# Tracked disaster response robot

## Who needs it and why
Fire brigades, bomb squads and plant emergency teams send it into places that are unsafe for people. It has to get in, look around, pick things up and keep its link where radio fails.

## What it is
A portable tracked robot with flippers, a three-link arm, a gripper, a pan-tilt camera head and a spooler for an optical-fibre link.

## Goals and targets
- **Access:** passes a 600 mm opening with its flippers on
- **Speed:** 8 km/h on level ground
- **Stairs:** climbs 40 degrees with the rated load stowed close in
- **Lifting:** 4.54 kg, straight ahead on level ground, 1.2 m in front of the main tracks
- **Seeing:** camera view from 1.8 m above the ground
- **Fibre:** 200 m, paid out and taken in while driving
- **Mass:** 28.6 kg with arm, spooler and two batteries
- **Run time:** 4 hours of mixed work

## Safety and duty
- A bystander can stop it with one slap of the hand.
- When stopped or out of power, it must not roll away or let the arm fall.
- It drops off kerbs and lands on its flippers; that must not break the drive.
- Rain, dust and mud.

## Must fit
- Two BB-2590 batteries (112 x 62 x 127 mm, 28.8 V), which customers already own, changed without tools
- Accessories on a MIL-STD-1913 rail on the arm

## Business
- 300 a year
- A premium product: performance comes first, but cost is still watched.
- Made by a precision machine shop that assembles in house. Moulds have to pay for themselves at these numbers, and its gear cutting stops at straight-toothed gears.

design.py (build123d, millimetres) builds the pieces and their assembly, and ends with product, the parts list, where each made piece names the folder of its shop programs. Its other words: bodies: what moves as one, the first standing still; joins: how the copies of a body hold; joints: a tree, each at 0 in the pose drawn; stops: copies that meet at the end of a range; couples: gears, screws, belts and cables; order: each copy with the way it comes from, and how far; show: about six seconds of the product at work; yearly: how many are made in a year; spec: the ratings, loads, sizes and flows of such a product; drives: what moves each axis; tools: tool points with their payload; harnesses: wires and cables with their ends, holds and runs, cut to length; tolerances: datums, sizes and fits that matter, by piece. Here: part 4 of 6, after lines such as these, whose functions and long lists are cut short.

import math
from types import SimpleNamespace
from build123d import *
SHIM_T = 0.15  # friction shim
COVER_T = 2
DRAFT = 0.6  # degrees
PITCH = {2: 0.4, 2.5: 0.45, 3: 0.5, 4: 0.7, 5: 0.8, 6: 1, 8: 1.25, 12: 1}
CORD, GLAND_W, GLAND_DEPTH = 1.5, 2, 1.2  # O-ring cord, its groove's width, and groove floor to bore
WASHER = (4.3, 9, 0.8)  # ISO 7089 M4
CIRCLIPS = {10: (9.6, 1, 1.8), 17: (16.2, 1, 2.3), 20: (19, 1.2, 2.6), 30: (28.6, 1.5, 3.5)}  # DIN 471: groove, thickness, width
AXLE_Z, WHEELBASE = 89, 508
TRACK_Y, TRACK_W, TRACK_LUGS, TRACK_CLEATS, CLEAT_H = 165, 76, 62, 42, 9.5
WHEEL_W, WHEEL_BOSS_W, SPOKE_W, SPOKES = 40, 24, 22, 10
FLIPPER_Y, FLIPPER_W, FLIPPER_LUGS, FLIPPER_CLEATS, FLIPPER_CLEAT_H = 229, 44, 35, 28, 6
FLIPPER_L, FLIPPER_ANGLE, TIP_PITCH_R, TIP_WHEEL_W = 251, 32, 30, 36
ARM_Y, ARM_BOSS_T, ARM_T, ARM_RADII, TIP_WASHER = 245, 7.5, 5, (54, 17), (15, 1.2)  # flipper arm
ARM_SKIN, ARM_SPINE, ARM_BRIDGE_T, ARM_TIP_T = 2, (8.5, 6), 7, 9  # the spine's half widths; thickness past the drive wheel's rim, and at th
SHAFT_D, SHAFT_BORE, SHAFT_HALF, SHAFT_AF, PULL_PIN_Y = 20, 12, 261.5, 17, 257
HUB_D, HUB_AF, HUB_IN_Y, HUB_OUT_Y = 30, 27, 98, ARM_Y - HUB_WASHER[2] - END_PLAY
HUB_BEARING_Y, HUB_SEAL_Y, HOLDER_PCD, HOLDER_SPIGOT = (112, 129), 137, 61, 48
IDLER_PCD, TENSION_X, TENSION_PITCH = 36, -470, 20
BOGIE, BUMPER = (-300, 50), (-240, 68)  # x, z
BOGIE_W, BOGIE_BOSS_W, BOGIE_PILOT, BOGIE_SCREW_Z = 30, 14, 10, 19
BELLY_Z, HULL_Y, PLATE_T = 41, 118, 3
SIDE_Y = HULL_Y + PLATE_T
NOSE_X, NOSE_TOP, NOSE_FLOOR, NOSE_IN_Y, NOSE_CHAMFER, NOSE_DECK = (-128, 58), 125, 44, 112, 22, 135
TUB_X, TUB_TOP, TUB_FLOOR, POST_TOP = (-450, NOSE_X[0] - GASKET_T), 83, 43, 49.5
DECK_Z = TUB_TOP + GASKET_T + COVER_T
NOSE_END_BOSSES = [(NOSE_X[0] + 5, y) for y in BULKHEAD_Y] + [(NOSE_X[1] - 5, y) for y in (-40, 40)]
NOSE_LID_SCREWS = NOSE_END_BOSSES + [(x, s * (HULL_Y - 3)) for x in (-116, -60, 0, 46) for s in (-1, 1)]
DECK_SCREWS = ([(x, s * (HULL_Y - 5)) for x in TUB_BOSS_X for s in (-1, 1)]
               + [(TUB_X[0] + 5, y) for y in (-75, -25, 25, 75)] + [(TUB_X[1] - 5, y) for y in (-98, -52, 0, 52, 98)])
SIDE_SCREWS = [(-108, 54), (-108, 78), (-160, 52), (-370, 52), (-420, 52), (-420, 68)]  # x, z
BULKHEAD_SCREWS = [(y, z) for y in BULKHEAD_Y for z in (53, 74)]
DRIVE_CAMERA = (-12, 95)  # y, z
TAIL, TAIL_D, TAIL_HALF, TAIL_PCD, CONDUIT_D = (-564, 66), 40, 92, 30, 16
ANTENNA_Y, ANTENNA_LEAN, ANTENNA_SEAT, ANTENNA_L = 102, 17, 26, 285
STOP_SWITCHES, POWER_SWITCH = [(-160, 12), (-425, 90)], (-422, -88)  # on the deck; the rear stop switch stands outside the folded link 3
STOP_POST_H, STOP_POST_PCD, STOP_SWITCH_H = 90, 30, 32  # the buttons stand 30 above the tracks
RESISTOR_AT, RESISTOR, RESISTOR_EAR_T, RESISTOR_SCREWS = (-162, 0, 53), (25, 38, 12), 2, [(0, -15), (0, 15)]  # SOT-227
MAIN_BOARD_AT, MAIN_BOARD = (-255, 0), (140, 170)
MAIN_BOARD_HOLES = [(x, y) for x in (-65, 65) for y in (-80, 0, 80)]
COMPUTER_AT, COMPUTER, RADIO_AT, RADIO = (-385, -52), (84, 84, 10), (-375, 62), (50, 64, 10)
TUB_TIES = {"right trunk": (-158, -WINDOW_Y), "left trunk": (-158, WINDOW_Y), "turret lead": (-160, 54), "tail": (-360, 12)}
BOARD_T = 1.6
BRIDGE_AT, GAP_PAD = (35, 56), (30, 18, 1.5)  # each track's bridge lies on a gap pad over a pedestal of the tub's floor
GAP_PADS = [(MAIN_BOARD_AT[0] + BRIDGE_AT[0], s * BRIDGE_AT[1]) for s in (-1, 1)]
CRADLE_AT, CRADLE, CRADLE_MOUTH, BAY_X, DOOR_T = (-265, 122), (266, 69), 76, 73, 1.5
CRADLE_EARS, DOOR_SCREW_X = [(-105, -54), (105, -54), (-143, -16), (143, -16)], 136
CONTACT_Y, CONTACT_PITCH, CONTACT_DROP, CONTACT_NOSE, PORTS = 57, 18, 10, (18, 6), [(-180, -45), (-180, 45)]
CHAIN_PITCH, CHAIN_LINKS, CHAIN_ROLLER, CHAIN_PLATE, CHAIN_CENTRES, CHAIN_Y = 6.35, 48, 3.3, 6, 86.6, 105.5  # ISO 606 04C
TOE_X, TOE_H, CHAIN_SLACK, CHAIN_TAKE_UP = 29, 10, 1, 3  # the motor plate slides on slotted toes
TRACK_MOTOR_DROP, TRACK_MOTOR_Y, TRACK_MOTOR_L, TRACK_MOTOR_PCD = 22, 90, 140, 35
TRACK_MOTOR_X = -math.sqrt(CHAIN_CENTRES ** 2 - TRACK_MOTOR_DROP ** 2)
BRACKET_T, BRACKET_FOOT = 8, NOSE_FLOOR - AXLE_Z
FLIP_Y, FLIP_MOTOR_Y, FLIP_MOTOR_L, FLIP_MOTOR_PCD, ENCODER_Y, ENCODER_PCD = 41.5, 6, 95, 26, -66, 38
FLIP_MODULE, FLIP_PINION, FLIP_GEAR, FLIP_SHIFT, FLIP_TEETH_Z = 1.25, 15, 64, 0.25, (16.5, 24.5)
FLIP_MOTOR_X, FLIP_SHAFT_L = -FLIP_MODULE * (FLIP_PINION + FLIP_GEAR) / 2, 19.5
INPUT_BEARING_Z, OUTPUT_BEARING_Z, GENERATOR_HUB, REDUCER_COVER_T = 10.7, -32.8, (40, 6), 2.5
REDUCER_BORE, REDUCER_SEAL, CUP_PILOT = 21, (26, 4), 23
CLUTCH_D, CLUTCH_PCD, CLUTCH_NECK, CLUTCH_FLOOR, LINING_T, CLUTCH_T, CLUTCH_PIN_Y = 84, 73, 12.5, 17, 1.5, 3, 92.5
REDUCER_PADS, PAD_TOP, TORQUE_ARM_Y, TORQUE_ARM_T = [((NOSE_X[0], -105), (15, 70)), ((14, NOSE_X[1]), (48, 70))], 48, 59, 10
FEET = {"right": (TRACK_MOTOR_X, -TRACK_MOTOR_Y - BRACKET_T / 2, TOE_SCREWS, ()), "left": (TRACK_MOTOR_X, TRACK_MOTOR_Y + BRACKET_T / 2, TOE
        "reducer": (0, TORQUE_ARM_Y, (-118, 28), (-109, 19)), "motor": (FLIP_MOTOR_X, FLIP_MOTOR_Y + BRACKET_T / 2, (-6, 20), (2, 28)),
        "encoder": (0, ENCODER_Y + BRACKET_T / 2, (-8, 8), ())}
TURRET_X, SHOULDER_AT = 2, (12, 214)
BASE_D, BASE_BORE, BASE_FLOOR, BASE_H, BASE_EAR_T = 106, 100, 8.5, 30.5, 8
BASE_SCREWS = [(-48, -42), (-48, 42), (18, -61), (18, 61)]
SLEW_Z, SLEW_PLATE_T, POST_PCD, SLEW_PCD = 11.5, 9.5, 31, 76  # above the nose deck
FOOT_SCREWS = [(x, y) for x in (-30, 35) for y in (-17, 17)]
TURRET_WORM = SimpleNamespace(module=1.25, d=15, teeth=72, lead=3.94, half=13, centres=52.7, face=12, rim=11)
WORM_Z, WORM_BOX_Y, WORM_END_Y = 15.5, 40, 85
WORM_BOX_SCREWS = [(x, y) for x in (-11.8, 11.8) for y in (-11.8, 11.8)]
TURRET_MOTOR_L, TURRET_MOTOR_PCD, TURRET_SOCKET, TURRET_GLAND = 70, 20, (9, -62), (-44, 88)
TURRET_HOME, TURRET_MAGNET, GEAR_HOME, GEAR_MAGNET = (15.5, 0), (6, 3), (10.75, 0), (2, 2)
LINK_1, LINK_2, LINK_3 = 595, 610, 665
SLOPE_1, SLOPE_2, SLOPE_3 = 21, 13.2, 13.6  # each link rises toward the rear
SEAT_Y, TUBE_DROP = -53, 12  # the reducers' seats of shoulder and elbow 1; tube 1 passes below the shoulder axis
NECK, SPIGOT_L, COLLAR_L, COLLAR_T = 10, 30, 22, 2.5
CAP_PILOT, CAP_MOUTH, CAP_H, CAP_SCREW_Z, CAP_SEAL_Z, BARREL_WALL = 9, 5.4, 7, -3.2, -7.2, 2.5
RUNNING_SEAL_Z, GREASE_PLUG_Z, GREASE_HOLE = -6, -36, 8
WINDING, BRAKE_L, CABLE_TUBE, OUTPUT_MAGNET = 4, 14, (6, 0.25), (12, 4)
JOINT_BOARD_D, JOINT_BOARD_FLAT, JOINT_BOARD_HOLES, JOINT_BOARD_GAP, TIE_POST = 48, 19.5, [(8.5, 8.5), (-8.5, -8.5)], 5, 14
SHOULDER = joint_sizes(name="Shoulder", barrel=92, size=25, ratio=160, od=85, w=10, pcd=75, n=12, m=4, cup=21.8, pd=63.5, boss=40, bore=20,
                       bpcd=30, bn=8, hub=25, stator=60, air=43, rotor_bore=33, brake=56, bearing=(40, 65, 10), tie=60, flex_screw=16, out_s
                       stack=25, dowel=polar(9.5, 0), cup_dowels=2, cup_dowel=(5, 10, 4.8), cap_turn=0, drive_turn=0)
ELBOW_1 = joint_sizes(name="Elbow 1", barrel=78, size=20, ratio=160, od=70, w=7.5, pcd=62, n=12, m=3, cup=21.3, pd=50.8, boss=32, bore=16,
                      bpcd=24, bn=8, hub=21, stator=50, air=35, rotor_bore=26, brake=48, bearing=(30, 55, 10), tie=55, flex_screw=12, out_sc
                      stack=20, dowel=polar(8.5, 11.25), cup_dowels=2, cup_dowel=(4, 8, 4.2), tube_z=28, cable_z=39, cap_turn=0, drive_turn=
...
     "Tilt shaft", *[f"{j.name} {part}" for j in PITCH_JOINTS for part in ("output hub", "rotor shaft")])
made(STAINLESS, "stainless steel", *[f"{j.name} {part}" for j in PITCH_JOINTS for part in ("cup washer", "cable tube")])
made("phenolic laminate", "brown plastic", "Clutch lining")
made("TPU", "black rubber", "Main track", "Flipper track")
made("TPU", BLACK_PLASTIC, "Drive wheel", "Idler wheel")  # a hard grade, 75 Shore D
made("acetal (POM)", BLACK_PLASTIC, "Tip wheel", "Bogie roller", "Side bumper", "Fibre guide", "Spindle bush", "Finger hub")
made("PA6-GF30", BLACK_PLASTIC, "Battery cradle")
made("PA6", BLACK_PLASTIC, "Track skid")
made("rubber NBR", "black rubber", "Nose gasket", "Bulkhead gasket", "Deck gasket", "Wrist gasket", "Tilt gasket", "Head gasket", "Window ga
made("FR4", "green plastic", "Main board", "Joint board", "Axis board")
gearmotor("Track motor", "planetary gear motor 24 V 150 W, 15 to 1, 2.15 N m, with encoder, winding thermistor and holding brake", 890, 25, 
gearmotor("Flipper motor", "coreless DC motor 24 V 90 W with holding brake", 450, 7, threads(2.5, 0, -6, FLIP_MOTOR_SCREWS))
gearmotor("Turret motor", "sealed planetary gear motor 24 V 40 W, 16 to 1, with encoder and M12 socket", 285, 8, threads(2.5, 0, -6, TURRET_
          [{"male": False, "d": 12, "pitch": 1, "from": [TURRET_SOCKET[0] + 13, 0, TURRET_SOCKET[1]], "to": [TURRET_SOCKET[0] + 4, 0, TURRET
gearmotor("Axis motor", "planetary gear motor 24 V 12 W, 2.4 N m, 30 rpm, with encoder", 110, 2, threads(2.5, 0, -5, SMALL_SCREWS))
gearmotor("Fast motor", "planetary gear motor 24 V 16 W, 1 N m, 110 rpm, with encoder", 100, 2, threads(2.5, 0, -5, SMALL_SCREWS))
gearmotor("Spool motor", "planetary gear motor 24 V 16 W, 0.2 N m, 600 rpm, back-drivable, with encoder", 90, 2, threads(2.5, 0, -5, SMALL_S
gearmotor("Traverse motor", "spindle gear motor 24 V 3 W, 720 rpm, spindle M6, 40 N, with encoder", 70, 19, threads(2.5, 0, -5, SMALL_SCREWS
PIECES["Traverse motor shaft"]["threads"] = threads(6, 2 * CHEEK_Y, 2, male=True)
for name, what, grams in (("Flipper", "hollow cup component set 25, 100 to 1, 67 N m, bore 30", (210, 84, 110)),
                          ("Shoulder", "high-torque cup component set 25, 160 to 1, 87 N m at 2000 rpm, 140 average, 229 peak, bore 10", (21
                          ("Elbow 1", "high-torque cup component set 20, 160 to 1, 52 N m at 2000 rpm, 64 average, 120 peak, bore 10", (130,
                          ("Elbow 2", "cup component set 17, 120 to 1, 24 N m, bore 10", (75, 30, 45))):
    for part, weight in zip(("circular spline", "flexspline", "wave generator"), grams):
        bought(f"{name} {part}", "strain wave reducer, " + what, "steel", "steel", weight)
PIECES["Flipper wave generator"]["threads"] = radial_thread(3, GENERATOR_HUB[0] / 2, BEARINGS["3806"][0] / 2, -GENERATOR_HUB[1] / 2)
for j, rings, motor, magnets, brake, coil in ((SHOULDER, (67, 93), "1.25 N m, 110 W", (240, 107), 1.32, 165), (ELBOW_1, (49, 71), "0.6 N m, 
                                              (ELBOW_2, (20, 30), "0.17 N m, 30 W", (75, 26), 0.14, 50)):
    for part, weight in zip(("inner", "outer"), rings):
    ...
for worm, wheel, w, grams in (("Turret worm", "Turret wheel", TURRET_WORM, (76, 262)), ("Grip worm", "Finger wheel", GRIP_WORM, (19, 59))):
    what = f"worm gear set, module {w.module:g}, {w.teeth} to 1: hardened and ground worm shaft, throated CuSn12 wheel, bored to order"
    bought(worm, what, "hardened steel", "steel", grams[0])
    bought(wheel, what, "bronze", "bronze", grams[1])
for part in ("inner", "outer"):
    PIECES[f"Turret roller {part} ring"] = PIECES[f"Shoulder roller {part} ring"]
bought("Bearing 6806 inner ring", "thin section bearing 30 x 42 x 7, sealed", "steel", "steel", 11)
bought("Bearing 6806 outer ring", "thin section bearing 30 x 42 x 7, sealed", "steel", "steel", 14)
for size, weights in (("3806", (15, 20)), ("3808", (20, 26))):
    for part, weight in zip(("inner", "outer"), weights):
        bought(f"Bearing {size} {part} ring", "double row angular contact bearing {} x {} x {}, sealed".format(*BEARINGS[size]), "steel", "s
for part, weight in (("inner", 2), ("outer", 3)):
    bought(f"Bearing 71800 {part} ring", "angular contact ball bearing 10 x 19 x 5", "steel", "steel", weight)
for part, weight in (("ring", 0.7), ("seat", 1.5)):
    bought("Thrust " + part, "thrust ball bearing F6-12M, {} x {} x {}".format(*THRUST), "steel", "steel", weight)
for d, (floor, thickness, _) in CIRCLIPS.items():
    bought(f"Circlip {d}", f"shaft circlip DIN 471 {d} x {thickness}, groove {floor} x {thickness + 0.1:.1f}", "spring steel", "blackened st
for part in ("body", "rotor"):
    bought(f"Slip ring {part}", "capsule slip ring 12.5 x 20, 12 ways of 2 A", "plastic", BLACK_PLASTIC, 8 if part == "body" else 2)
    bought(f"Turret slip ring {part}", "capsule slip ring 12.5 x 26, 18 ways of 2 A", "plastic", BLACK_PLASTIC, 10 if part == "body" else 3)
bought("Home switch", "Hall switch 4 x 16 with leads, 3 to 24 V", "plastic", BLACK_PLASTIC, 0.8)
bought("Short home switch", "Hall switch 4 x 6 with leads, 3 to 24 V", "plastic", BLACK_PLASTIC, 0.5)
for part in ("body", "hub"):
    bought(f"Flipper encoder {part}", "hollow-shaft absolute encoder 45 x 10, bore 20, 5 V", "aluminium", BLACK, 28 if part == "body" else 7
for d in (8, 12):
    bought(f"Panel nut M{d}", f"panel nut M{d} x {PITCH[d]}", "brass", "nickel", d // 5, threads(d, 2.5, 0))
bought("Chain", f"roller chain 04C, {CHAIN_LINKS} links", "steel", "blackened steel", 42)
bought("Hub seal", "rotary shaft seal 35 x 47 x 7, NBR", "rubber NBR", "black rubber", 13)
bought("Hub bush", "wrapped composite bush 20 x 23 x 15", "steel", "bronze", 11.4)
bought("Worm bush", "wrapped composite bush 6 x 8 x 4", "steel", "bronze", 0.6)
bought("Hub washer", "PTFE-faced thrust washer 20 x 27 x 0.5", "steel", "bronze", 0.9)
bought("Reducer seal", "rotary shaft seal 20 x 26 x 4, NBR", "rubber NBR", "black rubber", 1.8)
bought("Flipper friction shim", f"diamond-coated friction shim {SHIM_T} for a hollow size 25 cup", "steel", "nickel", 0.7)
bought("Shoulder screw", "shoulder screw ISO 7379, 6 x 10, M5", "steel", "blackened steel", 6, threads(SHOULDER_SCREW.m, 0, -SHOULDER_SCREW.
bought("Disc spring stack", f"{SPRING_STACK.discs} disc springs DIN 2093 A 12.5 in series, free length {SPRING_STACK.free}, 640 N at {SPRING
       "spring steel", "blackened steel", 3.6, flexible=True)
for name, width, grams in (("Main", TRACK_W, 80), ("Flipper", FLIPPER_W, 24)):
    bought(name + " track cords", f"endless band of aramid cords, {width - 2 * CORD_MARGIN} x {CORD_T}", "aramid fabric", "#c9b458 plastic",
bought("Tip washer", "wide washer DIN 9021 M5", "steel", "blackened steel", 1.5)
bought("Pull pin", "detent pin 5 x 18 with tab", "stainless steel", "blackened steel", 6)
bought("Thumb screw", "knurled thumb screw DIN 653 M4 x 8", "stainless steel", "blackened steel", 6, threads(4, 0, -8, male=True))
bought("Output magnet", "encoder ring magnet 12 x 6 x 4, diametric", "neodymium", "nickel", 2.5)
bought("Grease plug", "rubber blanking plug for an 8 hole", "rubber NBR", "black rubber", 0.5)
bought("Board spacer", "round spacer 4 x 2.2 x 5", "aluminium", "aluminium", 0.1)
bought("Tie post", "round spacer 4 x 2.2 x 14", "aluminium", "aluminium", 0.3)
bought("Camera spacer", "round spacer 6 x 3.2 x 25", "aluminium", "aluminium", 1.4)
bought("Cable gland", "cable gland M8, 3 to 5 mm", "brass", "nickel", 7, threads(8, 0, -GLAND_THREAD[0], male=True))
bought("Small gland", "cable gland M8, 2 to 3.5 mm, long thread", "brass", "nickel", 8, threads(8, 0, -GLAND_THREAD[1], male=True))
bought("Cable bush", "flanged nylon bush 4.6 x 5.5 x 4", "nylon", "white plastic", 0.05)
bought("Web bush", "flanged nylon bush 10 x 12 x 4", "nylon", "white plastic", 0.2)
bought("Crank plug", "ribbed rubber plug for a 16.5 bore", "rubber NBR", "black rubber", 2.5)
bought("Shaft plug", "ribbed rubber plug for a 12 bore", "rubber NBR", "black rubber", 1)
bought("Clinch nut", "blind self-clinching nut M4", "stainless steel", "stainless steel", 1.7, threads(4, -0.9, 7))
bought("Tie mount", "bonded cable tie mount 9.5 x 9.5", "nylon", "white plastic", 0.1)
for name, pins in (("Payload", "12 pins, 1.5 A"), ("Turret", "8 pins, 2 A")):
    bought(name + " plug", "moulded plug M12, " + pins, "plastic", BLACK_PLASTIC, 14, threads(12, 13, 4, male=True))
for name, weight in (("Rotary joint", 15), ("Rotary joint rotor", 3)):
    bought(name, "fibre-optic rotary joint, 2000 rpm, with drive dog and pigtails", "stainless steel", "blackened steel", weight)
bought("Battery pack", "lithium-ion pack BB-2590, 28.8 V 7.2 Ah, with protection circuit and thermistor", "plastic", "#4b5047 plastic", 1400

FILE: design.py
bought("Battery contact", "sealed battery connector for BB-2590, 15 A", "plastic", BLACK_PLASTIC, 30, threads(3, 0, 8, CONTACT_SCREWS))
bought("Computer", "embedded computer module 5 V 6 W", "aluminium", BLACK, 120)
bought("Radio", "digital radio module 2.4 GHz, 5 V 2.5 W", "aluminium", "aluminium", 55)
bought("Fibre modem", "fibre media converter module 24 V 2 W", "aluminium", "aluminium", 80)
bought("Compass", "compass and attitude sensor module 5 V 0.3 W", "plastic", BLACK_PLASTIC, 20)
bought("Antenna", "whip antenna 2.4 GHz with spring base, M8 stud", "plastic", BLACK_PLASTIC, 45, threads(8, 0, -9, male=True))
bought("Gap pad", "self-adhesive thermal gap pad 30 x 18 x 2, 3 W/mK", "silicone", "grey rubber", 3)
bought("Stop switch", "sealed latching stop switch M12 with a 32 mushroom, 36 V 2 A", "plastic", "#a3201a plastic", 25, threads(12, 0, -12, male=True))
bought("Power switch", "sealed latching push switch M12, 36 V 2 A", "plastic", BLACK_PLASTIC, 6, threads(12, 0, -12, male=True))
bought("Brake resistor", "power resistor SOT-227, 2.2 ohm 600 W", "plastic", BLACK_PLASTIC, 30)
bought("Payload port", "panel socket M12, 12 pins, 1.5 A", "brass", "nickel", 16, threads(12, 0, -7, male=True), threads(12, 13, 4))
bought("Camera", "sealed bullet camera 19 mm, 9 to 36 V, 0.6 W", "aluminium", BLACK, 18)
bought("Zoom camera", "zoom block camera 26 x, 24 V 4 W", "plastic", BLACK_PLASTIC, 230, threads(3, ZOOM_Z, ZOOM_Z + 9, ZOOM_SCREWS))
bought("Lamp", "LED lamp module 24 V 3 W", "aluminium", "aluminium", 15)
bought("Microphone", "stalk microphone with foam screen, M5 stud", "plastic", BLACK_PLASTIC, 12, threads(5, 0, -5, male=True))
bought("Head window", "toughened glass 80 x 62 x 2", "glass", "clear", 25)
bought("Fibre spool", "hollow spool of 220 m optical tether 0.9, with a brass hub", "plastic", BLACK_PLASTIC, 520, radial_thread(3, 11, 6, SPOOL_HUB_SET_Z))
bought("Bottle", "plastic bottle 76 x 215", "HDPE", "#dfe6ee plastic", 100, prop=True)


# ================================================================ assembly: places, bodies, joins and order
# Every screw and gland has a coat that locks and seals its thread; it isn't listed as a join
# Outside flanges without gasket or O-ring (worm box, shoulder foot, joint cartridges, roll housing, gripper case, camera pod, modem box, stop post, pack contacts) lie on sealant
# "glue" on a bearing, gear, dowel or wave generator is a medium retaining compound, which a puller parts
PLACES, BODIES, JOINS, JOINTS, COUPLES, DRIVES = {}, {"hull": []}, [], [], [], []
TIE_MOUNTS, STOPS = {}, []
HOME, FLIP = Location(), Rot(180, 0, 0)
FROM_X, FROM_Y = Rot(0, 90, 0), Rot(-90, 0, 0)  # turn z onto x, and onto y
SIDES = {"right": -1, "left": 1}


def frame(origin, z=Z, x=X):
    return Location(Plane(origin, x_dir=x, z_dir=z))


def up(z):
    return Pos(0, 0, z)


def spin(degrees):
    return Rot(0, 0, degrees)


def slope(degrees):
    """The direction that rises so much above straight ahead."""
    x, z = polar(1, degrees)
    return Vector(x, 0, z)


def xyz(vector):
    return [round(v, 5) + 0.0 for v in vector]


def point(place, *local):
    return xyz((place * Pos(*local)).position) if local else xyz(place.position)


def direction(place, local=Z):
    return xyz((place * Pos(local)).position - place.position)


def join(how, copy, *others):
    JOINS.extend([copy, other, how] for other in others)


def standard(name, what):
    PIECES.setdefault(name, {"bought": what})
    return name


def new_copy(body, piece, place):
    PLACES.setdefault(piece, []).append(place)
    copy = f"{piece}-{len(PLACES[piece])}"
    BODIES.setdefault(body, []).append(copy)
    return copy


def hinge(body, on, place, axis=Z, **more):
    """A joint bears the name of the body that it moves."""
    JOINTS.append({"name": body, "type": "hinge", "on": on, "moves": body, "at": point(place), "axis": direction(place, axis), **more})


def couple(follows, leader, between, **more):
    COUPLES.append({"follows": follows, "drive": leader, "between": list(between), **more})


def drive(joint, by, rated, peak, speed, **more):
    DRIVES.append({"joint": joint, "by": list(by), "rated": rated, "peak": peak, "speed": speed, **more})


def meshing(angle, teeth, toward, mate_teeth):
    """The angle of a gear that lies toward a given direction from one that stands at an angle."""
    return toward + 180 + 180 / mate_teeth - (angle - toward) * teeth / mate_teeth


class Bench:
    """The steps that build one sub-assembly. Moves lead from a copy's place outward, in that place's own axes."""

    def __init__(self, name):
        self.name, self.steps = name, []

    def put(self, copies, place=HOME, moves=(), **more):
        step = {"put": list(copies), **more}
        if len(moves) == 1:
            step.update({"from": direction(place, moves[0].normalized()), "travel": round(moves[0].length, 1)})
        elif moves:
            step["path"] = [direction(place, move) for move in moves]
        self.steps.append(step)
        return copies

    def fit(self, body, piece, place, *moves, **more):
        return self.put([new_copy(body, piece, place)], place, moves, **more)[0]

    def add(self, group, place, *moves, **more):
        self.steps.append({"group": group.name, "steps": group.steps})
        self.put(["@" + group.name], place, moves, **more)

    def unit(self, bodies, pieces, place, *moves, turn=0):
        """The fixed and the moving part of a bought unit."""
        return self.put([new_copy(*args) for args in zip(bodies, pieces, (place, place * spin(turn)))], place, moves)

    def motor(self, bodies, name, place, *moves, turn=0):
        return self.unit(bodies, (name, name + " shaft"), place, *moves, turn=turn)

    def bearing(self, size, bodies, place, *moves):
        rings = [standard(f"Bearing {size} {ring} ring", f"BEARING {size}") for ring in ("inner", "outer")]
        return self.unit(bodies, rings, place, *moves)

    def several(self, body, piece, place, points, z, way, *moves):
        seat = up(z) if way > 0 else up(z) * FLIP
        return self.put([new_copy(body, piece, place * Pos(*p) * seat) for p in points], place * seat, moves)

    def screws(self, body, kind, d, length, place, points=((0, 0),), z=0, way=1, then=()):
        piece, norm = f"{kind} screw M{d}x{length}", {"Cap": "ISO4762", "Button": "ISO7380", "Set": "ISO4026"}.get(kind)
        if norm:
            PIECES[standard(piece, f"{norm} M{d}x{length}")]["finish"] = "blackened steel"
        else:
            bought(piece, f"button head sealing screw M{d} x {length}", "steel", "blackened steel", round(d * d * (length + d) / 160, 1), threads(d, 0, -length, male=True))
        return self.several(body, piece, place, points, z, way, Z * (length + 1), *then)

    def o_ring(self, body, bore, place, *moves, cord=CORD):
        size = f"{bore:g}x{cord}"  # the bore as stretched onto its seat; the next stock size below is bought
        return self.fit(body, standard("O-ring " + size, "ORING " + size), place, *moves)

    def dowel(self, body, d, length, place, *moves):
        bought(f"Dowel {d}x{length}", f"hardened dowel pin ISO 8734, {d} m6 x {length}", "hardened steel", "steel", round(d * d * length / 162, 1))
        return self.fit(body, f"Dowel {d}x{length}", place, *moves)

    def tie_mount(self, name, body, on, place):
        TIE_MOUNTS[name] = (self.fit(body, "Tie mount", place, Z * 5), place)
        join("glue", TIE_MOUNTS[name][0], on)

    def circlip(self, body, d, place, shaft, *moves):
        join("snap", self.fit(body, f"Circlip {d}", place, *moves), shaft)


def outward(s, x=0, z=AXLE_Z, along=X):
    """On the robot's middle plane, with z pointing out to side s."""
    return frame((x, 0, z), Y * s, along)


def upright(x=0, y=0, z=0, along=X):
    """Seen from the right: x forward, y up."""
    return frame((x, y, z), -Y, along)


FLIPPER_WAY = slope(FLIPPER_ANGLE)
ANTENNA_WAY = slope(90 + ANTENNA_LEAN)
ROBOT = Bench("robot")


def side_screws(s, length, points, y=SIDE_Y, kind="Button"):
    ROBOT.screws("hull", kind, 4, length, upright(), points, -s * y, -s)


def fit_hull():
    ROBOT.fit("hull", "Nose housing", HOME)
    join("glue", ROBOT.fit("hull", "Camera", frame((NOSE_X[1], *DRIVE_CAMERA), X, Y), Z * 30), "Nose housing-1")
    bulkhead = frame((TUB_X[1], 0, 0), X, Y)
    ROBOT.fit("hull", "Bulkhead gasket", bulkhead, Z * -20)
    tub = ROBOT.fit("hull", "Electronics tub", HOME, X * -30)
    ROBOT.screws("hull", "Cap", 4, 10, bulkhead, BULKHEAD_SCREWS, -3, -1)

    tail = Bench("tail")
    tube = tail.fit("hull", "Tail tube", outward(1, *TAIL))
    join("glue", tail.fit("hull", "Compass", outward(-1, *TAIL) * up(20), Z * 80), tube)
    join("glue", tail.fit("hull", "Tail conduit", frame((CONDUIT_X[0], 0, TAIL[1]), X, Y), Z * 10), tube, tub)
    mounts = [outward(s, *TAIL, ANTENNA_WAY) * up(TAIL_HALF) for s in SIDES.values()]
    for mount in mounts:
        join("glue", tail.fit("hull", "Tail mount", mount, Z * 15), tube)
        tail.fit("hull", "Antenna", mount * Pos(ANTENNA_SEAT, 0, ANTENNA_Y - TAIL_HALF) * FROM_X, Z * 15)
    ROBOT.add(tail, HOME, X * -20)

    for (side, s), mount in zip(SIDES.items(), mounts):
        plate = Bench(side + " side plate")
        plate.fit("hull", "Side plate", upright(y=SIDE_Y if s > 0 else -HULL_Y))
        axle, tension = outward(s, -WHEELBASE) * up(SIDE_Y), outward(s, TENSION_X) * up(SIDE_Y)
        plate.fit("hull", "Idler axle", axle, Z * 20)
        plate.screws("hull", "Button", 5, 10, axle, IDLER_SCREWS, -PLATE_T, -1)
        plate.fit("hull", "Tension block", tension, Z * 20)
        plate.screws("hull", "Button", 4, 12, tension, TENSION_SCREWS, -PLATE_T, -1)
        plate.screws("hull", "Cap", 5, 25, axle * Pos(24 + 25, 0, 5) * FROM_X)
        ROBOT.add(plate, axle, Z * 30)
        side_screws(s, 8, SIDE_SCREWS)
        ROBOT.screws("hull", "Button", 4, 10, mount, TAIL_SCREWS, SIDE_Y - TAIL_HALF)


def bracket_place(bracket):
    x, y, *_ = FEET[bracket]
    return upright(x, y + BRACKET_T / 2, AXLE_Z)


def lower_in(group, bracket, *first, sole=NOSE_FLOOR, screw=10):
    ROBOT.add(group, HOME, *first, Z * 100)
    for at in floor_dowels(bracket):
        join("glue", ROBOT.dowel("hull", 4, sole - BELLY_Z + 7, Pos(*at, BELLY_Z), Z * -20), "Nose housing-1")
    ROBOT.screws("hull", "Sealing", floor_thread(bracket), screw, HOME, floor_screws(bracket), BELLY_Z, -1)


def fit_flipper_motor():
    unit, face = Bench("flipper motor"), outward(1, FLIP_MOTOR_X) * up(FLIP_MOTOR_Y)
    phase = -meshing(0, FLIP_GEAR, 180, FLIP_PINION)
    unit.fit("hull", "Flipper motor bracket", bracket_place("motor"))
    motor = unit.motor(("hull", "flipper motor"), "Flipper motor", face, Z * -30, turn=phase)
    unit.screws("hull", "Button", 2.5, 12, face, FLIP_MOTOR_SCREWS, BRACKET_T)
    pinion = unit.fit("flipper motor", "Flipper pinion", face * up(FLIP_SHAFT_L - 9) * spin(phase), Z * 15)
    join("glue", pinion, motor[1])
    lower_in(unit, "motor", X * -3.5)
    hinge("flipper motor", "hull", face, -Z)
    drive("flippers", motor, 30, 127, 100, brake=True)


def fit_hub(side, s):
    track, axle = side + " track", outward(s)
    unit = Bench(side + " hub")
    holder = unit.fit("hull", "Hub holder", axle)
    rings = [unit.bearing("6806", (track, "hull"), axle * up(y), Z * way) for y, way in zip(HUB_BEARING_Y, (-15, 25))]
    # seal and bushes are sold oversize for these bores, and are drawn as fitted
    join("press", holder, unit.fit("hull", "Hub seal", axle * up(HUB_SEAL_Y), Z * 15))
    unit.o_ring("hull", HOLDER_SPIGOT - 2 * GLAND_DEPTH, axle * up((NOSE_IN_Y + HULL_Y) / 2), Z * -10)
    hub = unit.fit(track, "Drive hub", axle, Z * 60)
    unit.o_ring(track, SHAFT_D, axle * up(HUB_OUT_Y - 16.2), Z * 25, cord=1.8)
    join("press", hub, unit.fit(track, "Hub bush", axle * up(HUB_IN_Y), Z * -20), unit.fit(track, "Hub bush", axle * up(HUB_OUT_Y - 15), Z * 20))
    join("glue", holder, *[outer for _, outer in rings])
    join("glue", hub, unit.fit(track, "Hub washer", axle * up(HUB_OUT_Y), Z * 10), *[inner for inner, _ in rings])
    ROBOT.add(unit, axle, Z * 40)
    ROBOT.screws("hull", "Cap", 4, 14, axle, HOLDER_SCREWS, SIDE_Y + 4)
    inside = (Z * -16, Y * (-s * 80))
    ROBOT.fit(track, "Hub sprocket", axle * up(CHAIN_Y), *inside)
    ROBOT.circlip(track, HUB_D, axle * up(NOSE_IN_Y - 10 - CIRCLIPS[HUB_D][1]), hub, *inside)


def fit_track_motor(side, s):
    track, rotor, axle = side + " track", side + " motor", outward(s)
    unit, wheel = Bench(side + " track motor"), f"Hub sprocket-{(3 + s) // 2}"
    face = axle * Pos(TRACK_MOTOR_X, -TRACK_MOTOR_DROP, TRACK_MOTOR_Y)
    roller = max(CHAIN_PINS, key=lambda pin: pin.position.X).position
    phase = CHAIN_ANGLE + math.degrees(math.atan2(roller.Y, roller.X - CHAIN_CENTRES))
    seat = face * up(CHAIN_Y - TRACK_MOTOR_Y) * spin(phase)
    unit.fit("hull", "Track motor plate", bracket_place(side))
    motor = unit.motor(("hull", rotor), "Track motor", face, Z * -30, turn=phase)
    unit.screws("hull", "Button", 4, 14, face, circle_of(TRACK_MOTOR_PCD, 4, 45), BRACKET_T)
    sprocket = unit.fit(rotor, "Motor sprocket", seat, Z * 20)
    unit.circlip(rotor, 10, seat * up(2.5), motor[1], Z * 10)
    lower_in(unit, side, X * -4.5, screw=20)
    ROBOT.several("hull", standard("Washer M4", "ISO7089 M4"), HOME, floor_screws(side), NOSE_FLOOR + TOE_H, 1, Z * 90)
    ROBOT.several("hull", standard("Lock nut", "ISO10511 M4"), HOME, floor_screws(side), NOSE_FLOOR + TOE_H + WASHER[2], 1, Z * 90)
    chain = ROBOT.fit("hull", "Chain", axle * up(CHAIN_Y) * spin(CHAIN_ANGLE), in_place="wound")
    hinge(track, "hull", axle * up(TRACK_Y), Z * s)
    hinge(rotor, "hull", seat, Z * s)
    couple(rotor, track, (sprocket, wheel), belt=chain)
    # 26 to 1 in all: 9.3 km/h. A skid turn asks 5 N m (8.3 A), and a 43 degree stair with the payload 10 (16.7 A). Bridge, plug and leads bear the 20 A peak
    # without end; the winding bears the stair's current for 30 s, three flights, and its thermistor then folds the current back to the rated 6 A
    drive(track, motor, 3.6, 12, 1920, brake=True)


def fit_cup_dowels(bench, body, j, place):
    d, length, depth = j.cup_dowel
    return [bench.dowel(body, d, length, place * Pos(*at, -j.cup - SHIM_T - depth), Z * 40) for at in cup_dowels(j)]


def fit_flipper_drive():
    j, seat, shaft = SHOULDER, upright(0, FLIP_Y, AXLE_Z), outward(1, along=FLIPPER_WAY)
    inward, clutch = seat * spin(FLIPPER_ANGLE), shaft * up(FLIP_Y + j.cup)
    gear_side, spindle = Bench("flipper input"), Bench("reducer shaft")
    cover = gear_side.fit("hull", "Reducer cover", seat)
    inner, outer = gear_side.bearing("3806", ("flipper gear", "hull"), seat * up(INPUT_BEARING_Z), Z * -20)
    hollow = spindle.fit("flipper gear", "Reducer shaft", seat)
    join("press", hollow, spindle.fit("flipper gear", "Reducer seal", seat * up(REDUCER_SEAL[1] - GENERATOR_HUB[1]) * FLIP, Z * 10))
    gear_side.add(spindle, seat, Z * -25)
    generator = gear_side.fit("flipper gear", "Flipper wave generator", seat, Z * -20)
    gear_side.screws("flipper gear", "Set", 3, 5, seat * Pos(0, GENERATOR_HUB[0] / 2 - 0.5, -GENERATOR_HUB[1] / 2) * FROM_Y)
    join("glue", cover, outer)  # retaining compound takes the wave generator's thrust
    join("press", hollow, inner, generator)

    unit = Bench("flipper reducer")  # packed with grease, between sealed bearings and lip seals
    bracket = unit.fit("hull", "Reducer bracket", seat)
    inner, outer = unit.bearing("3808", ("flippers", "hull"), seat * up(OUTPUT_BEARING_Z), Z * 40)
    output = Bench("clutch drum")
    drum = output.fit("flippers", "Clutch drum", clutch)
    join("press", drum, inner, output.fit("flippers", "Reducer seal", clutch * up(CLUTCH_FLOOR) * FLIP, Z * -15))
    join("press", bracket, outer)  # endwise the drum is held by the clutch disc, the cross shaft and the hubs' thrust washers
    unit.add(output, clutch, Z * 20)
    dowels = fit_cup_dowels(unit, "flippers", j, inward)
    unit.fit("flippers", "Flipper friction shim", inward * up(-j.cup - SHIM_T), Z * 30)
    unit.fit("hull", "Flipper circular spline", seat, Z * 15)
    cup = unit.fit("flippers", "Flipper flexspline", inward, Z * 35)
    for dowel in dowels:
        join("glue", dowel, drum, cup)
    unit.fit("flippers", "Shoulder cup washer", inward * up(j.boss_t - j.cup), Z * 40)
    unit.screws("flippers", "Cap", 4, 14, inward, flex_screws(j), j.boss_t - j.cup + 1.5)
    unit.add(gear_side, seat, Z * 25)
    unit.screws("hull", "Button", 4, 20, seat, tie_screws(j), j.w + REDUCER_COVER_T)
    gear = unit.fit("flipper gear", "Flipper gear", seat, Z * 15)
    join("glue", gear, hollow)
    unit.circlip("flipper gear", 30, seat * up(FLIP_TEETH_Z[1]), hollow, Z * 10)
    plate_y = CLUTCH_DISC_Y + CLUTCH_T + LINING_T
    lined = Bench("clutch disc")
    disc = lined.fit("flippers", "Clutch disc", shaft * up(CLUTCH_DISC_Y))
    join("glue", disc, *[lined.fit("flippers", "Clutch lining", shaft * up(y - LINING_T), Z * way) for y, way in ((CLUTCH_DISC_Y, -10), (plate_y, 25))])
    unit.add(lined, shaft, Z * 25)
    unit.fit("flippers", "Clutch plate", shaft * up(plate_y), Z * 25)
    unit.several("flippers", "Disc spring stack", shaft, CLUTCH_SCREWS, plate_y + CLUTCH_T, 1, Z * 15)
    unit.several("flippers", "Shoulder screw", clutch, CLUTCH_SCREWS, CLUTCH_RIM, 1, Z * 25)
    lower_in(unit, "reducer", Y * -2, sole=PAD_TOP, screw=16)

    unit, face = Bench("flipper encoder"), upright(0, ENCODER_Y, AXLE_Z)
    unit.fit("hull", "Encoder bracket", bracket_place("encoder"))
    _, code_hub = unit.unit(("hull", "flippers"), ("Flipper encoder body", "Flipper encoder hub"), face, Z * 15)
    unit.screws("hull", "Cap", 3, 16, face, ENCODER_SCREWS, 10)
    lower_in(unit, "encoder")

    cross = ROBOT.fit("flippers", "Cross shaft", outward(-1, along=FLIPPER_WAY), Z * 520)
    join("glue", ROBOT.dowel("flippers", 6, 28, shaft * up(CLUTCH_PIN_Y) * FROM_Y * up(-14), Z * -70), disc, cross)
    join("press", cross, *[ROBOT.fit("flippers", "Shaft plug", outward(s) * up(PULL_PIN_Y - 4), Z * 20) for s in SIDES.values()])
    join("glue", cross, code_hub)
    hinge("flippers", "hull", outward(-1))
    hinge("flipper gear", "hull", seat)
    couple("flipper gear", "flippers", (generator, cup), ratio=-100, unit=True)
    couple("flipper motor", "flipper gear", ("Flipper pinion-1", gear), ratio=-FLIP_GEAR / FLIP_PINION)


def fit_electronics():
    for name, at in TUB_TIES.items():
        ROBOT.tie_mount(name, "hull", "Electronics tub-1", Pos(*at, TUB_FLOOR))
    ROBOT.fit("hull", "Brake resistor", Pos(*RESISTOR_AT), Z * 80)
    ROBOT.screws("hull", "Button", 4, 8, Pos(*RESISTOR_AT), RESISTOR_SCREWS, RESISTOR_EAR_T)
    join("glue", "Electronics tub-1", *ROBOT.several("hull", "Gap pad", HOME, GAP_PADS, POST_TOP - GAP_PAD[2], 1, Z * 80))
    for piece, at, points in (("Main board", MAIN_BOARD_AT, MAIN_BOARD_HOLES), ("Computer", COMPUTER_AT, corners(COMPUTER, 4)), ("Radio", RADIO_AT, corners(RADIO, 4))):
        ROBOT.fit("hull", piece, Pos(*at, POST_TOP), Z * 80)
        ROBOT.screws("hull", "Button", 3, 6, Pos(*at, POST_TOP), points, BOARD_T)
    ROBOT.fit("hull", "Nose gasket", up(NOSE_TOP), Z * 20)
    ROBOT.fit("hull", "Nose lid", HOME, Z * 20)
    ROBOT.screws("hull", "Cap", 3, 12, HOME, NOSE_END_BOSSES, NOSE_DECK - 3.5)
    ROBOT.screws("hull", "Button", 3, 16, HOME, NOSE_LID_SCREWS[len(NOSE_END_BOSSES):], NOSE_DECK)
    ROBOT.fit("hull", "Small gland", Pos(*TURRET_GLAND, NOSE_DECK), Z * 10)


STOP_POST_PLACES = [Pos(*at, DECK_Z) * spin(turn) for at, turn in zip(STOP_SWITCHES, (0, -90))]  # the lead comes in from each one's +y

def fit_deck():
    deck, under = Bench("deck"), DECK_Z - COVER_T
    lid = deck.fit("hull", "Deck lid", up(under))
    # the nuts are clinched: the lid's metal flows into a groove that isn't drawn
    join("press", lid, *deck.several("hull", "Clinch nut", HOME, SPOOLER_FEET + shifted(BOX_FEET, BOX_AT), under, -1, Z * 5))
    deck.several("hull", "Payload port", HOME, PORTS, DECK_Z, 1, Z * 10)
    deck.fit("hull", "Power switch", Pos(*POWER_SWITCH, DECK_Z), Z * 20)
    deck.several("hull", "Panel nut M12", HOME, PORTS + [POWER_SWITCH], under, -1, Z * 12)
    for post in STOP_POST_PLACES:
        deck.fit("hull", "Stop post", post, Z * 20)
        deck.screws("hull", "Button", 3, 8, post, STOP_POST_SCREWS, -COVER_T, -1)
        deck.fit("hull", "Stop switch", post * up(STOP_POST_H), Z * 20)
    for s in SIDES.values():
        contact = Pos(CONTACT_X, s * CONTACT_Y, DECK_Z) * spin(90 - 90 * s)
        deck.fit("hull", "Battery contact", contact, Z * 10)
        deck.screws("hull", "Button", 3, 8, contact, CONTACT_SCREWS, -COVER_T, -1)
    ROBOT.fit("hull", "Deck gasket", up(TUB_TOP), Z * 60)
    ROBOT.add(deck, HOME, Z * 60)
    ROBOT.screws("hull", "Button", 3, 8, HOME, DECK_SCREWS, DECK_Z)


def fit_belt(body, piece, place):
    mould = Bench(f"{piece} {len(PLACES.get(piece, ())) + 1}")
    cords, band = mould.fit(body, piece + " cords", place), mould.fit(body, piece, place, in_place="poured")
    join("overmould", band, cords)
    ROBOT.add(mould, place, in_place="wound")
    return band


def fit_running_gear(side, s):
    track, idler, bogie, tip = (f"{side} {body}" for body in ("track", "idler", "bogie", "tip wheel"))
    half, copy = WHEEL_BOSS_W / 2, lambda piece: f"{piece}-{(3 + s) // 2}"
    bays = outward(s, *CRADLE_AT, X * -s) * up(SIDE_Y)
    cradle = ROBOT.fit("hull", "Battery cradle", bays, Z * 50)
    roof = bays * Pos(0, CRADLE[1] / 2) * Rot(DRAFT, 0, 0) * up(TRACK_Y - SIDE_Y) * FROM_Y
    join("glue", ROBOT.fit("hull", "Track skid", roof, Z * 10), cradle)
    door_screws = [(x, 0) for x in both(DOOR_SCREW_X)]
    # knurled inserts, pressed in hot
    join("press", cradle, *ROBOT.several("hull", standard("Threaded insert", "INSERT M4x6"), bays, door_screws, CRADLE_MOUTH, 1, Z * 10))
    ROBOT.screws("hull", "Button", 4, 12, bays, CRADLE_EARS, CRADLE_EAR_T)
    ROBOT.several("hull", standard("Lock nut", "ISO10511 M4"), upright(), shifted(CRADLE_EARS[2:3], CRADLE_AT), -s * HULL_Y, s, Z * 10, Y * (80 * s))
    ROBOT.fit("hull", "Side bumper", outward(s, *BUMPER) * up(SIDE_Y), Z * 90)
    side_screws(s, 40, [BUMPER], SIDE_Y + 31, "Cap")
    foot, pin, unit = outward(s, *BOGIE) * up(SIDE_Y), outward(s, *BOGIE) * up(TRACK_Y), Bench(bogie)
    wheel = unit.fit(bogie, "Bogie roller", pin)
    rings = [unit.bearing("6803", ("hull", bogie), pin * up(z), Z * way) for z, way in ((-BOGIE_BOSS_W / 2, -15), (BOGIE_BOSS_W / 2 - 5, 15))]
    axle = unit.fit("hull", "Bogie pin", foot, Z * -30)
    join("press", wheel, *[outer for _, outer in rings])
    join("glue", axle, *[inner for inner, _ in rings])
    unit.circlip("hull", 17, pin * up(BOGIE_BOSS_W / 2), axle, Z * 10)
    ROBOT.add(unit, pin, Z * 90)
    ROBOT.screws("hull", "Cap", 5, 30, foot, z=BOGIE_SCREW_Z)

    rear, unit = outward(s, -WHEELBASE) * up(TRACK_Y), Bench(idler)
    wheel = unit.fit(idler, "Idler wheel", upright(-WHEELBASE, s * TRACK_Y, AXLE_Z))
    rings = [unit.bearing("6804", ("hull", idler), rear * up(z), Z * way) for z, way in ((-half, -20), (half - 7, 20))]
    join("press", wheel, *[outer for _, outer in rings])
    join("glue", copy("Idler axle"), *[inner for inner, _ in rings])
    ROBOT.add(unit, rear, Z * 45)
    ROBOT.circlip("hull", 20, rear * up(half), copy("Idler axle"), Z * 15)
    sprocket = ROBOT.put([new_copy(track, "Drive wheel", upright(0, s * TRACK_Y, AXLE_Z))], rear, [Z * 110])[0]
    band = fit_belt("hull", "Main track", frame((0, s * TRACK_Y, AXLE_Z), Y, -X))
    ROBOT.fit(track, "Wheel spacer", outward(s) * up(TRACK_Y + half), Z * 75)
    hinge(idler, "hull", rear, Z * s)
    hinge(bogie, "hull", pin, Z * s)
    couple(idler, track, (wheel, sprocket), belt=band)

    sprocket = ROBOT.put([new_copy(track, "Drive wheel", upright(0, s * FLIPPER_Y, AXLE_Z))], rear, [Z * 60])[0]
    ROBOT.circlip(track, HUB_D, outward(s) * up(FLIPPER_Y + half), copy("Drive hub"), Z * 30)
    root, unit = outward(s, along=FLIPPER_WAY), Bench(side + " flipper")
    end = root * Pos(FLIPPER_L, 0, FLIPPER_Y)
    wheel = unit.fit(tip, "Tip wheel", end)
    rings = [unit.bearing("6800", ("flippers", tip), end * up(z), Z * way) for z, way in ((-half, -15), (half - 5, 15))]
    axle = unit.fit("flippers", "Tip axle", end, Z * 40)
    join("press", wheel, *[outer for _, outer in rings])
    join("glue", axle, *[inner for inner, _ in rings])
    unit.circlip("flippers", 10, end * up(-half - 1), axle, Z * -10)
    unit.fit("flippers", "Flipper arm", root * up(ARM_Y), Z * 15)
    unit.fit("flippers", "Tip washer", end * up(TIP_AXLE_END + ARM_TIP_T), Z * 10)
    unit.screws("flippers", "Button", 5, 20, end, z=TIP_AXLE_END + ARM_TIP_T + TIP_WASHER[1])
    ROBOT.add(unit, root, Z * 60)
    join("snap", ROBOT.fit("flippers", "Pull pin", frame((0, s * PULL_PIN_Y, AXLE_Z), slope(90 + FLIPPER_ANGLE), FLIPPER_WAY), Z * 75), "Cross shaft-1")
    band = fit_belt("flippers", "Flipper track", upright(0, s * FLIPPER_Y, AXLE_Z, FLIPPER_WAY))
    hinge(tip, "flippers", end, Z * s)
    couple(tip, track, (wheel, sprocket), belt=band)

    ROBOT.fit("hull", "Battery pack", outward(s, CONTACT_X, CRADLE_AT[1], X * -s) * up(SIDE_Y + CRADLE_BACK), Z * 130)
    mouth = SIDE_Y + CRADLE_MOUTH
    ROBOT.put([new_copy("hull", "Battery door", upright(CRADLE_AT[0], mouth + DOOR_T if s > 0 else -mouth, CRADLE_AT[1]))], bays, [Z * 20])
    ROBOT.several("hull", "Thumb screw", bays, door_screws, CRADLE_MOUTH + DOOR_T, 1, Z * 15)


SPOOL_MOTOR_PLACE = outward(-1, *SPOOL_AT) * up(-CHEEK_Y - CHEEK_T)
TRAVERSE_MOTOR_PLACE = outward(-1, *TRAVERSE_AT) * up(-CHEEK_Y - CHEEK_T)
BOX_PLACE = Pos(*BOX_AT, DECK_Z + BOX_END_T)
BOX_GLAND_PLACE = BOX_PLACE * frame((BOX[0] / 2, *BOX_GLAND), X, Y)
FIBRE_GLAND_PLACE = BOX_PLACE * frame((-BOX[0] / 2, *FIBRE_GLAND), -X, Y)
ROTARY_JOINT_PLACE = outward(-1, *SPOOL_AT) * up(SPOOL_AXLE_END)


def fit_level_wind(bench):
    lower, upper = (outward(-1, *at) for at in GUIDE_RODS[::-1])
    motor = bench.motor(("hull", "traverse spindle"), "Traverse motor", TRAVERSE_MOTOR_PLACE, Z * -95)
    bench.screws("hull", "Button", 2.5, 6, TRAVERSE_MOTOR_PLACE, SMALL_SCREWS, CHEEK_T)
    bench.fit("hull", "Guide rod", lower, Z * 120)
    unit = Bench("fibre guide")
    guide = unit.fit("fibre guide", "Fibre guide", upright(TRAVERSE_AT[0], 0, TRAVERSE_AT[1]))
    join("press", guide, unit.fit("fibre guide", "Fibre trumpet", frame((GUIDE_RODS[0][0] - GUIDE_W / 2, 0, TRUMPET_Z), -X, Y), Z * 25))
    bench.add(unit, upright(), Z * 60)
    bench.fit("hull", "Guide rod", upper * FLIP, Z * -120)
    hinge("traverse spindle", "hull", TRAVERSE_MOTOR_PLACE, range=list(both(360 * TRAVERSE / PITCH[6])))
    JOINTS.append({"name": "fibre guide", "type": "slide", "on": "hull", "moves": "fibre guide", "at": point(lower), "axis": direction(lower), "range": list(both(TRAVERSE))})
    STOPS.extend({"joint": "fibre guide", "at": end, "between": [guide, f"Guide rod-{k}"]} for k, end in enumerate(both(TRAVERSE), 1))
    couple("fibre guide", "traverse spindle", (guide, motor[1]), ratio=-PITCH[6] / 360)
    drive("traverse spindle", motor, 0.025, 0.05, 4320)  # 40 N and 12 mm/s at the guide


def fit_spooler():
    unit, centre = Bench("spooler"), outward(-1, *SPOOL_AT)
    unit.fit("hull", "Spooler cheek", upright(y=CHEEK_Y + CHEEK_T))
    motor = unit.motor(("hull", "spool"), "Spool motor", SPOOL_MOTOR_PLACE, Z * -20)
    unit.screws("hull", "Button", 2.5, 6, SPOOL_MOTOR_PLACE, SMALL_SCREWS, CHEEK_T)
    axle = unit.fit("spool", "Spool axle", centre, Z * 20)
    unit.screws("spool", "Set", 3, 4, centre * Pos(0, SMALL_FLAT + 4, SPOOL_SET_Z) * FROM_Y)
    unit.fit("spool", "Fibre spool", centre, Z * 110)
    unit.screws("spool", "Set", 3, 5, centre * Pos(0, 11, SPOOL_HUB_SET_Z) * FROM_Y)
    unit.several("hull", "Spooler bar", upright(), SPOOLER_BARS, 0, 1, Z * 120)
    fit_level_wind(unit)
    near = Bench("near cheek")
    cheek = near.fit("hull", "Spooler cheek", upright(y=-CHEEK_Y))
    join("press", cheek, near.fit("hull", "Spindle bush", outward(-1, *TRAVERSE_AT) * up(CHEEK_Y + CHEEK_T), Z * 10))
    inner, outer = near.bearing("688", ("spool", "hull"), centre * up(CHEEK_Y + CHEEK_T), Z * 10)
    join("press", outer, near.fit("hull", "Spool hub", centre * up(CHEEK_Y + CHEEK_T), Z * 10))
    join("glue", inner, axle)
    near.screws("hull", "Button", 3, 8, centre, SPOOL_HUB_SCREWS, CHEEK_Y, -1)
    unit.add(near, centre, Z * 20)
    for s in SIDES.values():
        unit.screws("hull", "Button", 4, 10, upright(), GUIDE_RODS[1:] + SPOOLER_BARS, s * (CHEEK_Y + CHEEK_T), s)
        unit.several("hull", "Thumb screw", upright(), GUIDE_RODS[:1], s * (CHEEK_Y + CHEEK_T), s, Z * 15)
    ROBOT.add(unit, HOME, Z * 80)
    ROBOT.screws("hull", "Cap", 4, 20, HOME, SPOOLER_FEET, DECK_Z + SPOOLER_BAR)
    hinge("spool", "hull", centre)
    drive("spool", motor, 0.2, 0.4, 3600)  # 3 m/s; it runs at a set torque, which keeps 2 to 4 N on the tether either way

    ROBOT.fit("hull", "Modem box floor", BOX_PLACE, Z * 80)
    ROBOT.screws("hull", "Button", 4, 10, BOX_PLACE, BOX_FEET)
    ROBOT.fit("hull", "Fibre modem", BOX_PLACE * up(8), Z * 80)
    ROBOT.screws("hull", "Button", 3, 6, BOX_PLACE, corners(MODEM, 4), 8 + BOARD_T)
    unit = Bench("modem box")
    unit.fit("hull", "Modem box", BOX_PLACE)
    for gland, place in (("Cable gland", BOX_GLAND_PLACE), ("Small gland", FIBRE_GLAND_PLACE)):
        unit.fit("hull", gland, place, Z * 10)
        unit.fit("hull", "Panel nut M8", place * up(-BOX_WALL) * FLIP, Z * 10)
    unit.tie_mount("modem box", "hull", "Modem box-1", outward(1, BOX_AT[0], 180) * up(BOX[1] / 2))
    ROBOT.add(unit, HOME, Z * 80)
    ROBOT.tie_mount("cheek", "hull", "Spooler cheek-1", outward(1, -365, 205, slope(-30)) * up(CHEEK_Y + CHEEK_T))
    stator, _ = ROBOT.unit(("hull", "spool"), ("Rotary joint", "Rotary joint rotor"), ROTARY_JOINT_PLACE, Z * 15)
    join("glue", stator, "Spool hub-1")
    ROBOT.several("hull", "Payload plug", HOME, PORTS, DECK_Z, 1, Z * 15)
    ROBOT.fit("hull", "Modem box lid", BOX_PLACE * up(BOX[2]) * FLIP, Z * -15)
    for s in SIDES.values():
        ROBOT.screws("hull", "Button", 3, 8, BOX_PLACE * upright(), BOX_SCREWS + [(x, BOX[2] - z) for x, z in BOX_SCREWS], s * BOX[1] / 2, s)


TURRET = Pos(TURRET_X, 0, NOSE_DECK)
WORM_PLACE = TURRET * frame((TURRET_WORM.centres, 0, WORM_Z), Y, -X)
TURRET_MOTOR_PLACE = WORM_PLACE * up(WORM_BOX_Y + 7) * FLIP
TURRET_PLUG_PLACE = TURRET_MOTOR_PLACE * Pos(TURRET_SOCKET[0], 0, TURRET_SOCKET[1]) * FROM_X
WAY_1, WAY_2, WAY_3 = slope(180 - SLOPE_1), slope(-SLOPE_2), slope(-SLOPE_3)
SHOULDER_SEAT = Vector(SHOULDER_AT[0], SEAT_Y, SHOULDER_AT[1])
ELBOW_1_SEAT = SHOULDER_SEAT + WAY_1 * math.hypot(LINK_1, TUBE_DROP)
ELBOW_2_SEAT = ELBOW_1_SEAT + WAY_2 * LINK_2 + Y * (ELBOW_1.tube_z + ELBOW_2.tube_z)
# Each pitch joint has a place for its motor side, and one for its output side
SHOULDER.motor, SHOULDER.output = frame(SHOULDER_SEAT, Y, -Z), frame(SHOULDER_SEAT, Y, WAY_1) * spin(math.degrees(math.atan(TUBE_DROP / LINK_1)))
ELBOW_1.motor, ELBOW_1.output = frame(ELBOW_1_SEAT, Y, WAY_2), Pos(ELBOW_1_SEAT - SHOULDER_SEAT) * SHOULDER.output * spin(180)
ELBOW_2.motor, ELBOW_2.output = frame(ELBOW_2_SEAT, -Y, -WAY_2), frame(ELBOW_2_SEAT, -Y, WAY_3)
SHOULDER.bodies, ELBOW_1.bodies, ELBOW_2.bodies = ("turret", "shoulder"), ("elbow 1", "shoulder"), ("elbow 1", "elbow 2")
WRIST = ELBOW_2.output
ROLL = WRIST * frame((0, 0, ROLL_Z), X, -Z)
HAND = ROLL * spin(ROLL_ANGLE) * up(PALM_U)
TILT_CENTRE = ELBOW_2_SEAT - WAY_3 * LINK_3 + Y * (TILT_Y - ELBOW_2_SEAT.Y)
TILT, HEAD = frame(TILT_CENTRE, Y, WAY_3), Pos(TILT_CENTRE) * Rot(0, HEAD_PITCH, 0)
SLIP_RING = ("Slip ring body", "Slip ring rotor")
TURRET_HOME_PLACE, ROLL_HOME_PLACE = TURRET * Pos(*TURRET_HOME, SLIP_TOP) * FLIP, ROLL * Pos(*GEAR_HOME, ROLL_GEAR_U - 0.5) * FLIP
PAN_HOME_PLACE = HEAD * Pos(*GEAR_HOME, PAN_TOP + 0.5)


def fit_turret():
    unit, slew = Bench("turret"), Bench("slewing ring")
    post = slew.fit("hull", "Turret post", TURRET)
    ring, stub = slew.unit(("hull", "turret"), ("Turret slip ring body", "Turret slip ring rotor"), TURRET * up(SLIP_TOP), Z * 30)
    join("glue", slew.fit("hull", "Home switch", TURRET_HOME_PLACE, Z * -20), post)
    slew.unit(("hull", "turret"), ("Turret roller inner ring", "Turret roller outer ring"), TURRET * up(SLEW_Z), Z * -20)
    wheel = slew.fit("turret", "Turret wheel", TURRET * up(SLEW_TOP - TURRET_WORM.face), Z * -20)
    unit.fit("turret", "Shoulder housing", SHOULDER.motor)
    join("glue", unit.fit("turret", "Camera", TURRET_CAMERA_PLACE, Z * 30), "Shoulder housing-1")
    plate = unit.fit("turret", "Turret plate", TURRET * up(SLEW_TOP), Z * -15)
    magnet = standard("Turret magnet", "MAGNET {}x{}".format(*TURRET_MAGNET))
    join("glue", unit.fit("turret", magnet, TURRET * Pos(*TURRET_HOME, SLEW_TOP + 4), Z * -15), plate)
    unit.screws("turret", "Cap", 5, 12, TURRET, FOOT_SCREWS, SLEW_TOP + 5.3, -1)
    unit.o_ring("turret", BASE_BORE - 2 * GLAND_DEPTH, TURRET * up(SLEW_TOP + 6.5), Z * -15)
    unit.add(slew, TURRET, Z * -20)
    unit.screws("turret", "Cap", 3, 12, TURRET, SLEW_SCREWS, SLEW_TOP - TURRET_WORM.face + 3.2, -1)
    base = unit.fit("hull", "Arm base", TURRET, Z * -35)
    unit.screws("hull", "Cap", 4, 16, TURRET, POST_SCREWS, 4.5, -1)
    join("glue", ring, post)
    join("glue", stub, plate)

    worm = unit.fit("turret worm", "Turret worm", WORM_PLACE, Z * -85, lead=TURRET_WORM.lead, at=point(WORM_PLACE))
    for end in (WORM_PLACE, WORM_PLACE * FLIP):
        inner, outer = unit.bearing("71800", ("turret worm", "hull"), end * up(WORM_BOX_Y - 5), Z * 10)
        join("press", inner, worm)
        join("press", outer, base)
    gearing = Bench("turret motor")
    gearing.fit("hull", "Turret motor plate", WORM_PLACE * up(WORM_BOX_Y))
    motor = gearing.motor(("hull", "turret worm"), "Turret motor", TURRET_MOTOR_PLACE, Z * -20)
    gearing.screws("hull", "Cap", 2.5, 8, TURRET_MOTOR_PLACE, TURRET_MOTOR_SCREWS, 4)
    unit.add(gearing, WORM_PLACE, Z * 20)
    unit.screws("hull", "Cap", 2.5, 12, WORM_PLACE, WORM_BOX_SCREWS, WORM_BOX_Y + 7)
    cover = unit.fit("hull", "Worm cover", WORM_PLACE * FLIP * up(WORM_BOX_Y), Z * 20)
    unit.screws("hull", "Cap", 2.5, 8, WORM_PLACE * FLIP, WORM_BOX_SCREWS, WORM_BOX_Y + 3)
    join("press", unit.fit("hull", "Crank plug", WORM_PLACE * FLIP * up(WORM_END_Y), Z * 10), cover)
    unit.o_ring("hull", BASE_SEAL_D, TURRET * up(GLAND_DEPTH / 2), Z * -5)
    ROBOT.add(unit, TURRET, Z * 30)
    ROBOT.screws("hull", "Cap", 6, 16, TURRET, BASE_SCREWS, BASE_EAR_T)
    ROBOT.fit("hull", "Turret plug", TURRET_PLUG_PLACE, Z * 15)
    hinge("turret", "hull", TURRET, after={"shoulder": 40, "elbow 1": 50})
    hinge("turret worm", "hull", WORM_PLACE)
    couple("turret worm", "turret", (worm, wheel), ratio=-TURRET_WORM.teeth)
    drive("turret", motor, 30, 45, 30)


TURRET_CAMERA_PLACE = SHOULDER.motor * frame((0, -TURRET_CAMERA[0], TURRET_CAMERA[1]), -Y)


def drive_place(j):
    """The cartridge lies so that its board's outgoing plug faces the next link."""
    return j.motor * spin(j.drive_turn)


def fit_cap(j, body, place):
    cap = Bench(f"{j.name} cap on {body}")
    cap.fit(body, j.name + " cap", place)
    cap.o_ring(body, cap_bore(j) - 2 * GLAND_DEPTH, place * up(CAP_SEAL_Z), Z * -5)
    ROBOT.add(cap, place, Z * 12)
    for side in (HOME, spin(180)):
        ROBOT.screws(body, "Button", 3, 6, place * side * Pos(0, j.barrel / 2, CAP_SCREW_Z) * FROM_Y)


def fit_joint_drive(bench, j, rated, peak, speed, **motion):
    """Builds gear stack and motor as one cartridge, and screws it into the barrel that is on the bench."""
    (case, out), rotor, at, named = j.bodies, j.name.lower() + " rotor", drive_place(j), lambda part: f"{j.name} {part}"
    spindle = Bench(named("rotor"))
    shaft = spindle.fit(rotor, named("rotor shaft"), at)
    magnets = spindle.fit(rotor, named("rotor"), at * up(j.motor_z + 4.5), Z * -45)
    motor = Bench(named("motor"))
    housing = motor.fit(case, named("motor housing"), at)
    rear = motor.bearing("6800", (rotor, case), at * up(j.brake_z - 6), Z * -35)
    stator = motor.fit(case, named("stator"), at * up(j.motor_z + 5), Z * -30)
    motor.add(spindle, at, Z * -55)
    front = motor.bearing("6800", (rotor, case), at * up(j.motor_z - 1.3), Z * -25)
    motor.fit(case, named("motor shield"), at, Z * -25)
    generator = motor.fit(rotor, named("wave generator"), at, Z * -20)
    motor.screws(rotor, "Set", 3, 5, at * Pos(0, 4.6 + 5, -3) * FROM_Y)
    motor.unit((case, rotor), (named("brake"), named("brake disc")), at * up(j.brake_z), Z * 20)
    motor.screws(case, "Cap", 2, 16, at, brake_screws(j), j.brake_z + BRAKE_L - 2.5)
    motor.several(case, "Board spacer", at, JOINT_BOARD_HOLES, j.brake_z + BRAKE_L, 1, Z * 5)
    motor.fit(case, "Joint board", at * up(j.board_z), Z * 5)
    motor.screws(case, "Cap", 2, 10, j.motor, JOINT_BOARD_HOLES[:1], j.board_z + BOARD_T)
    motor.several(case, "Tie post", j.motor, JOINT_BOARD_HOLES[1:], j.board_z + BOARD_T, 1, Z * 5)
    motor.screws(case, "Cap", 2, 25, j.motor, JOINT_BOARD_HOLES[1:], j.board_z + BOARD_T + TIE_POST)
    join("glue", stator, housing)
    join("glue", shaft, magnets, rear[0], front[0], generator)
    join("press", rear[1], housing)
    join("press", front[1], named("motor shield-1"))

    stack = Bench(named("cartridge"))
    hub = stack.fit(out, named("output hub"), j.output)
    inner, _ = stack.unit((out, case), (named("roller inner ring"), named("roller outer ring")), at * up(j.bearing_z), Z * -20)
    join("glue", hub, inner, stack.dowel(out, 3, 8, j.output * Pos(*j.dowel, j.bearing_z - 3), Z * -10))
    dowels = fit_cup_dowels(stack, out, j, j.output)
    stack.fit(case, named("cup housing"), at, Z * 20)
    stack.o_ring(case, link_bore(j) - 2 * GLAND_DEPTH, at * up(RUNNING_SEAL_Z), Z * 15)
    stack.fit(case, named("bearing housing"), at, Z * -20)
    stack.fit(out, named("friction shim"), j.output * up(-j.cup - SHIM_T), Z * 30)
    cup = stack.fit(out, named("flexspline"), j.output, Z * 30)
    for dowel in dowels:
        join("glue", dowel, hub, cup)
    stack.fit(out, named("cup washer"), j.output * up(j.boss_t - j.cup), Z * 35)
    stack.screws(out, "Cap", j.m, j.flex_screw, j.output, flex_screws(j), j.boss_t - j.cup + 1.5)
    tube = stack.fit(out, named("cable tube"), j.output * up(j.bearing_z - 3), Z * 55)
    stack.fit(case, named("circular spline"), at, Z * 85)
    stack.add(motor, at, Z * 90)
    join("glue", tube, hub, stack.fit(out, "Output magnet", at * up(j.board_z + 2), Z * 8))
    join("glue", tube, *[stack.fit(out, "Cable bush", at * mouth, Z * 5) for mouth in (up(j.board_z + 6), up(j.bearing_z - 3) * FLIP)])
    stack.fit(out, named("output shim"), j.output * up(j.link_z), Z * -10)
    bench.add(stack, at, Z * -95)
    bench.screws(case, "Cap", j.m, j.tie, at, tie_screws(j), j.bearing_z - 1.5, -1)

    moved = j.name.lower()
    way = 1 if moved == out else -1  # at elbow 1 it is the case that swings
    hinge(moved, case if way > 0 else out, at, motion.pop("axis"), **motion)
    JOINTS.append({**JOINTS[-1], "name": rotor, "on": case, "moves": rotor})
    for word in motion:
        del JOINTS[-1][word]
    couple(rotor, moved, (generator, cup if way > 0 else named("circular spline-1")), ratio=-way * j.ratio, unit=True)
    drive(moved, (stator, magnets), rated, peak, speed, brake=True)


def screw_output(bench, j, web, web_z, tie_at):
    bench.screws(j.bodies[1], "Cap", j.m, j.out_screw, j.output, output_screws(j), web_z, -1)
    join("glue", bench.fit(j.bodies[1], "Web bush", j.output * up(web_z) * FLIP, Z * 30), web)
    bench.tie_mount(j.name, j.bodies[1], web, j.output * Pos(*tie_at, web_z) * FLIP)


def fit_tube(bench, body, link, size, length, start, root, end, end_place):
    """Bonds a tube and its collars on the root's spigot, bonds the end piece in, and pins both."""
    unit = Bench(link + " tube")
    tube = unit.fit(body, link + " tube", start)
    collars = [unit.fit(body, link + " collar", start * up(z), Z * way) for z, way in ((0, -25), (length - COLLAR_L, 25))]
    bench.add(unit, start, Z * 35)
    join("glue", tube, root, bench.put([new_copy(body, end, end_place)], start, [Z * 35])[0], *collars)
    for side in (HOME, spin(180)):
        bench.screws(body, "Button", 3, 8, start * side * FROM_X, [(-COLLAR_L / 2, 0), (COLLAR_L / 2 - length, 0)], size[0] / 2 + COLLAR_T)
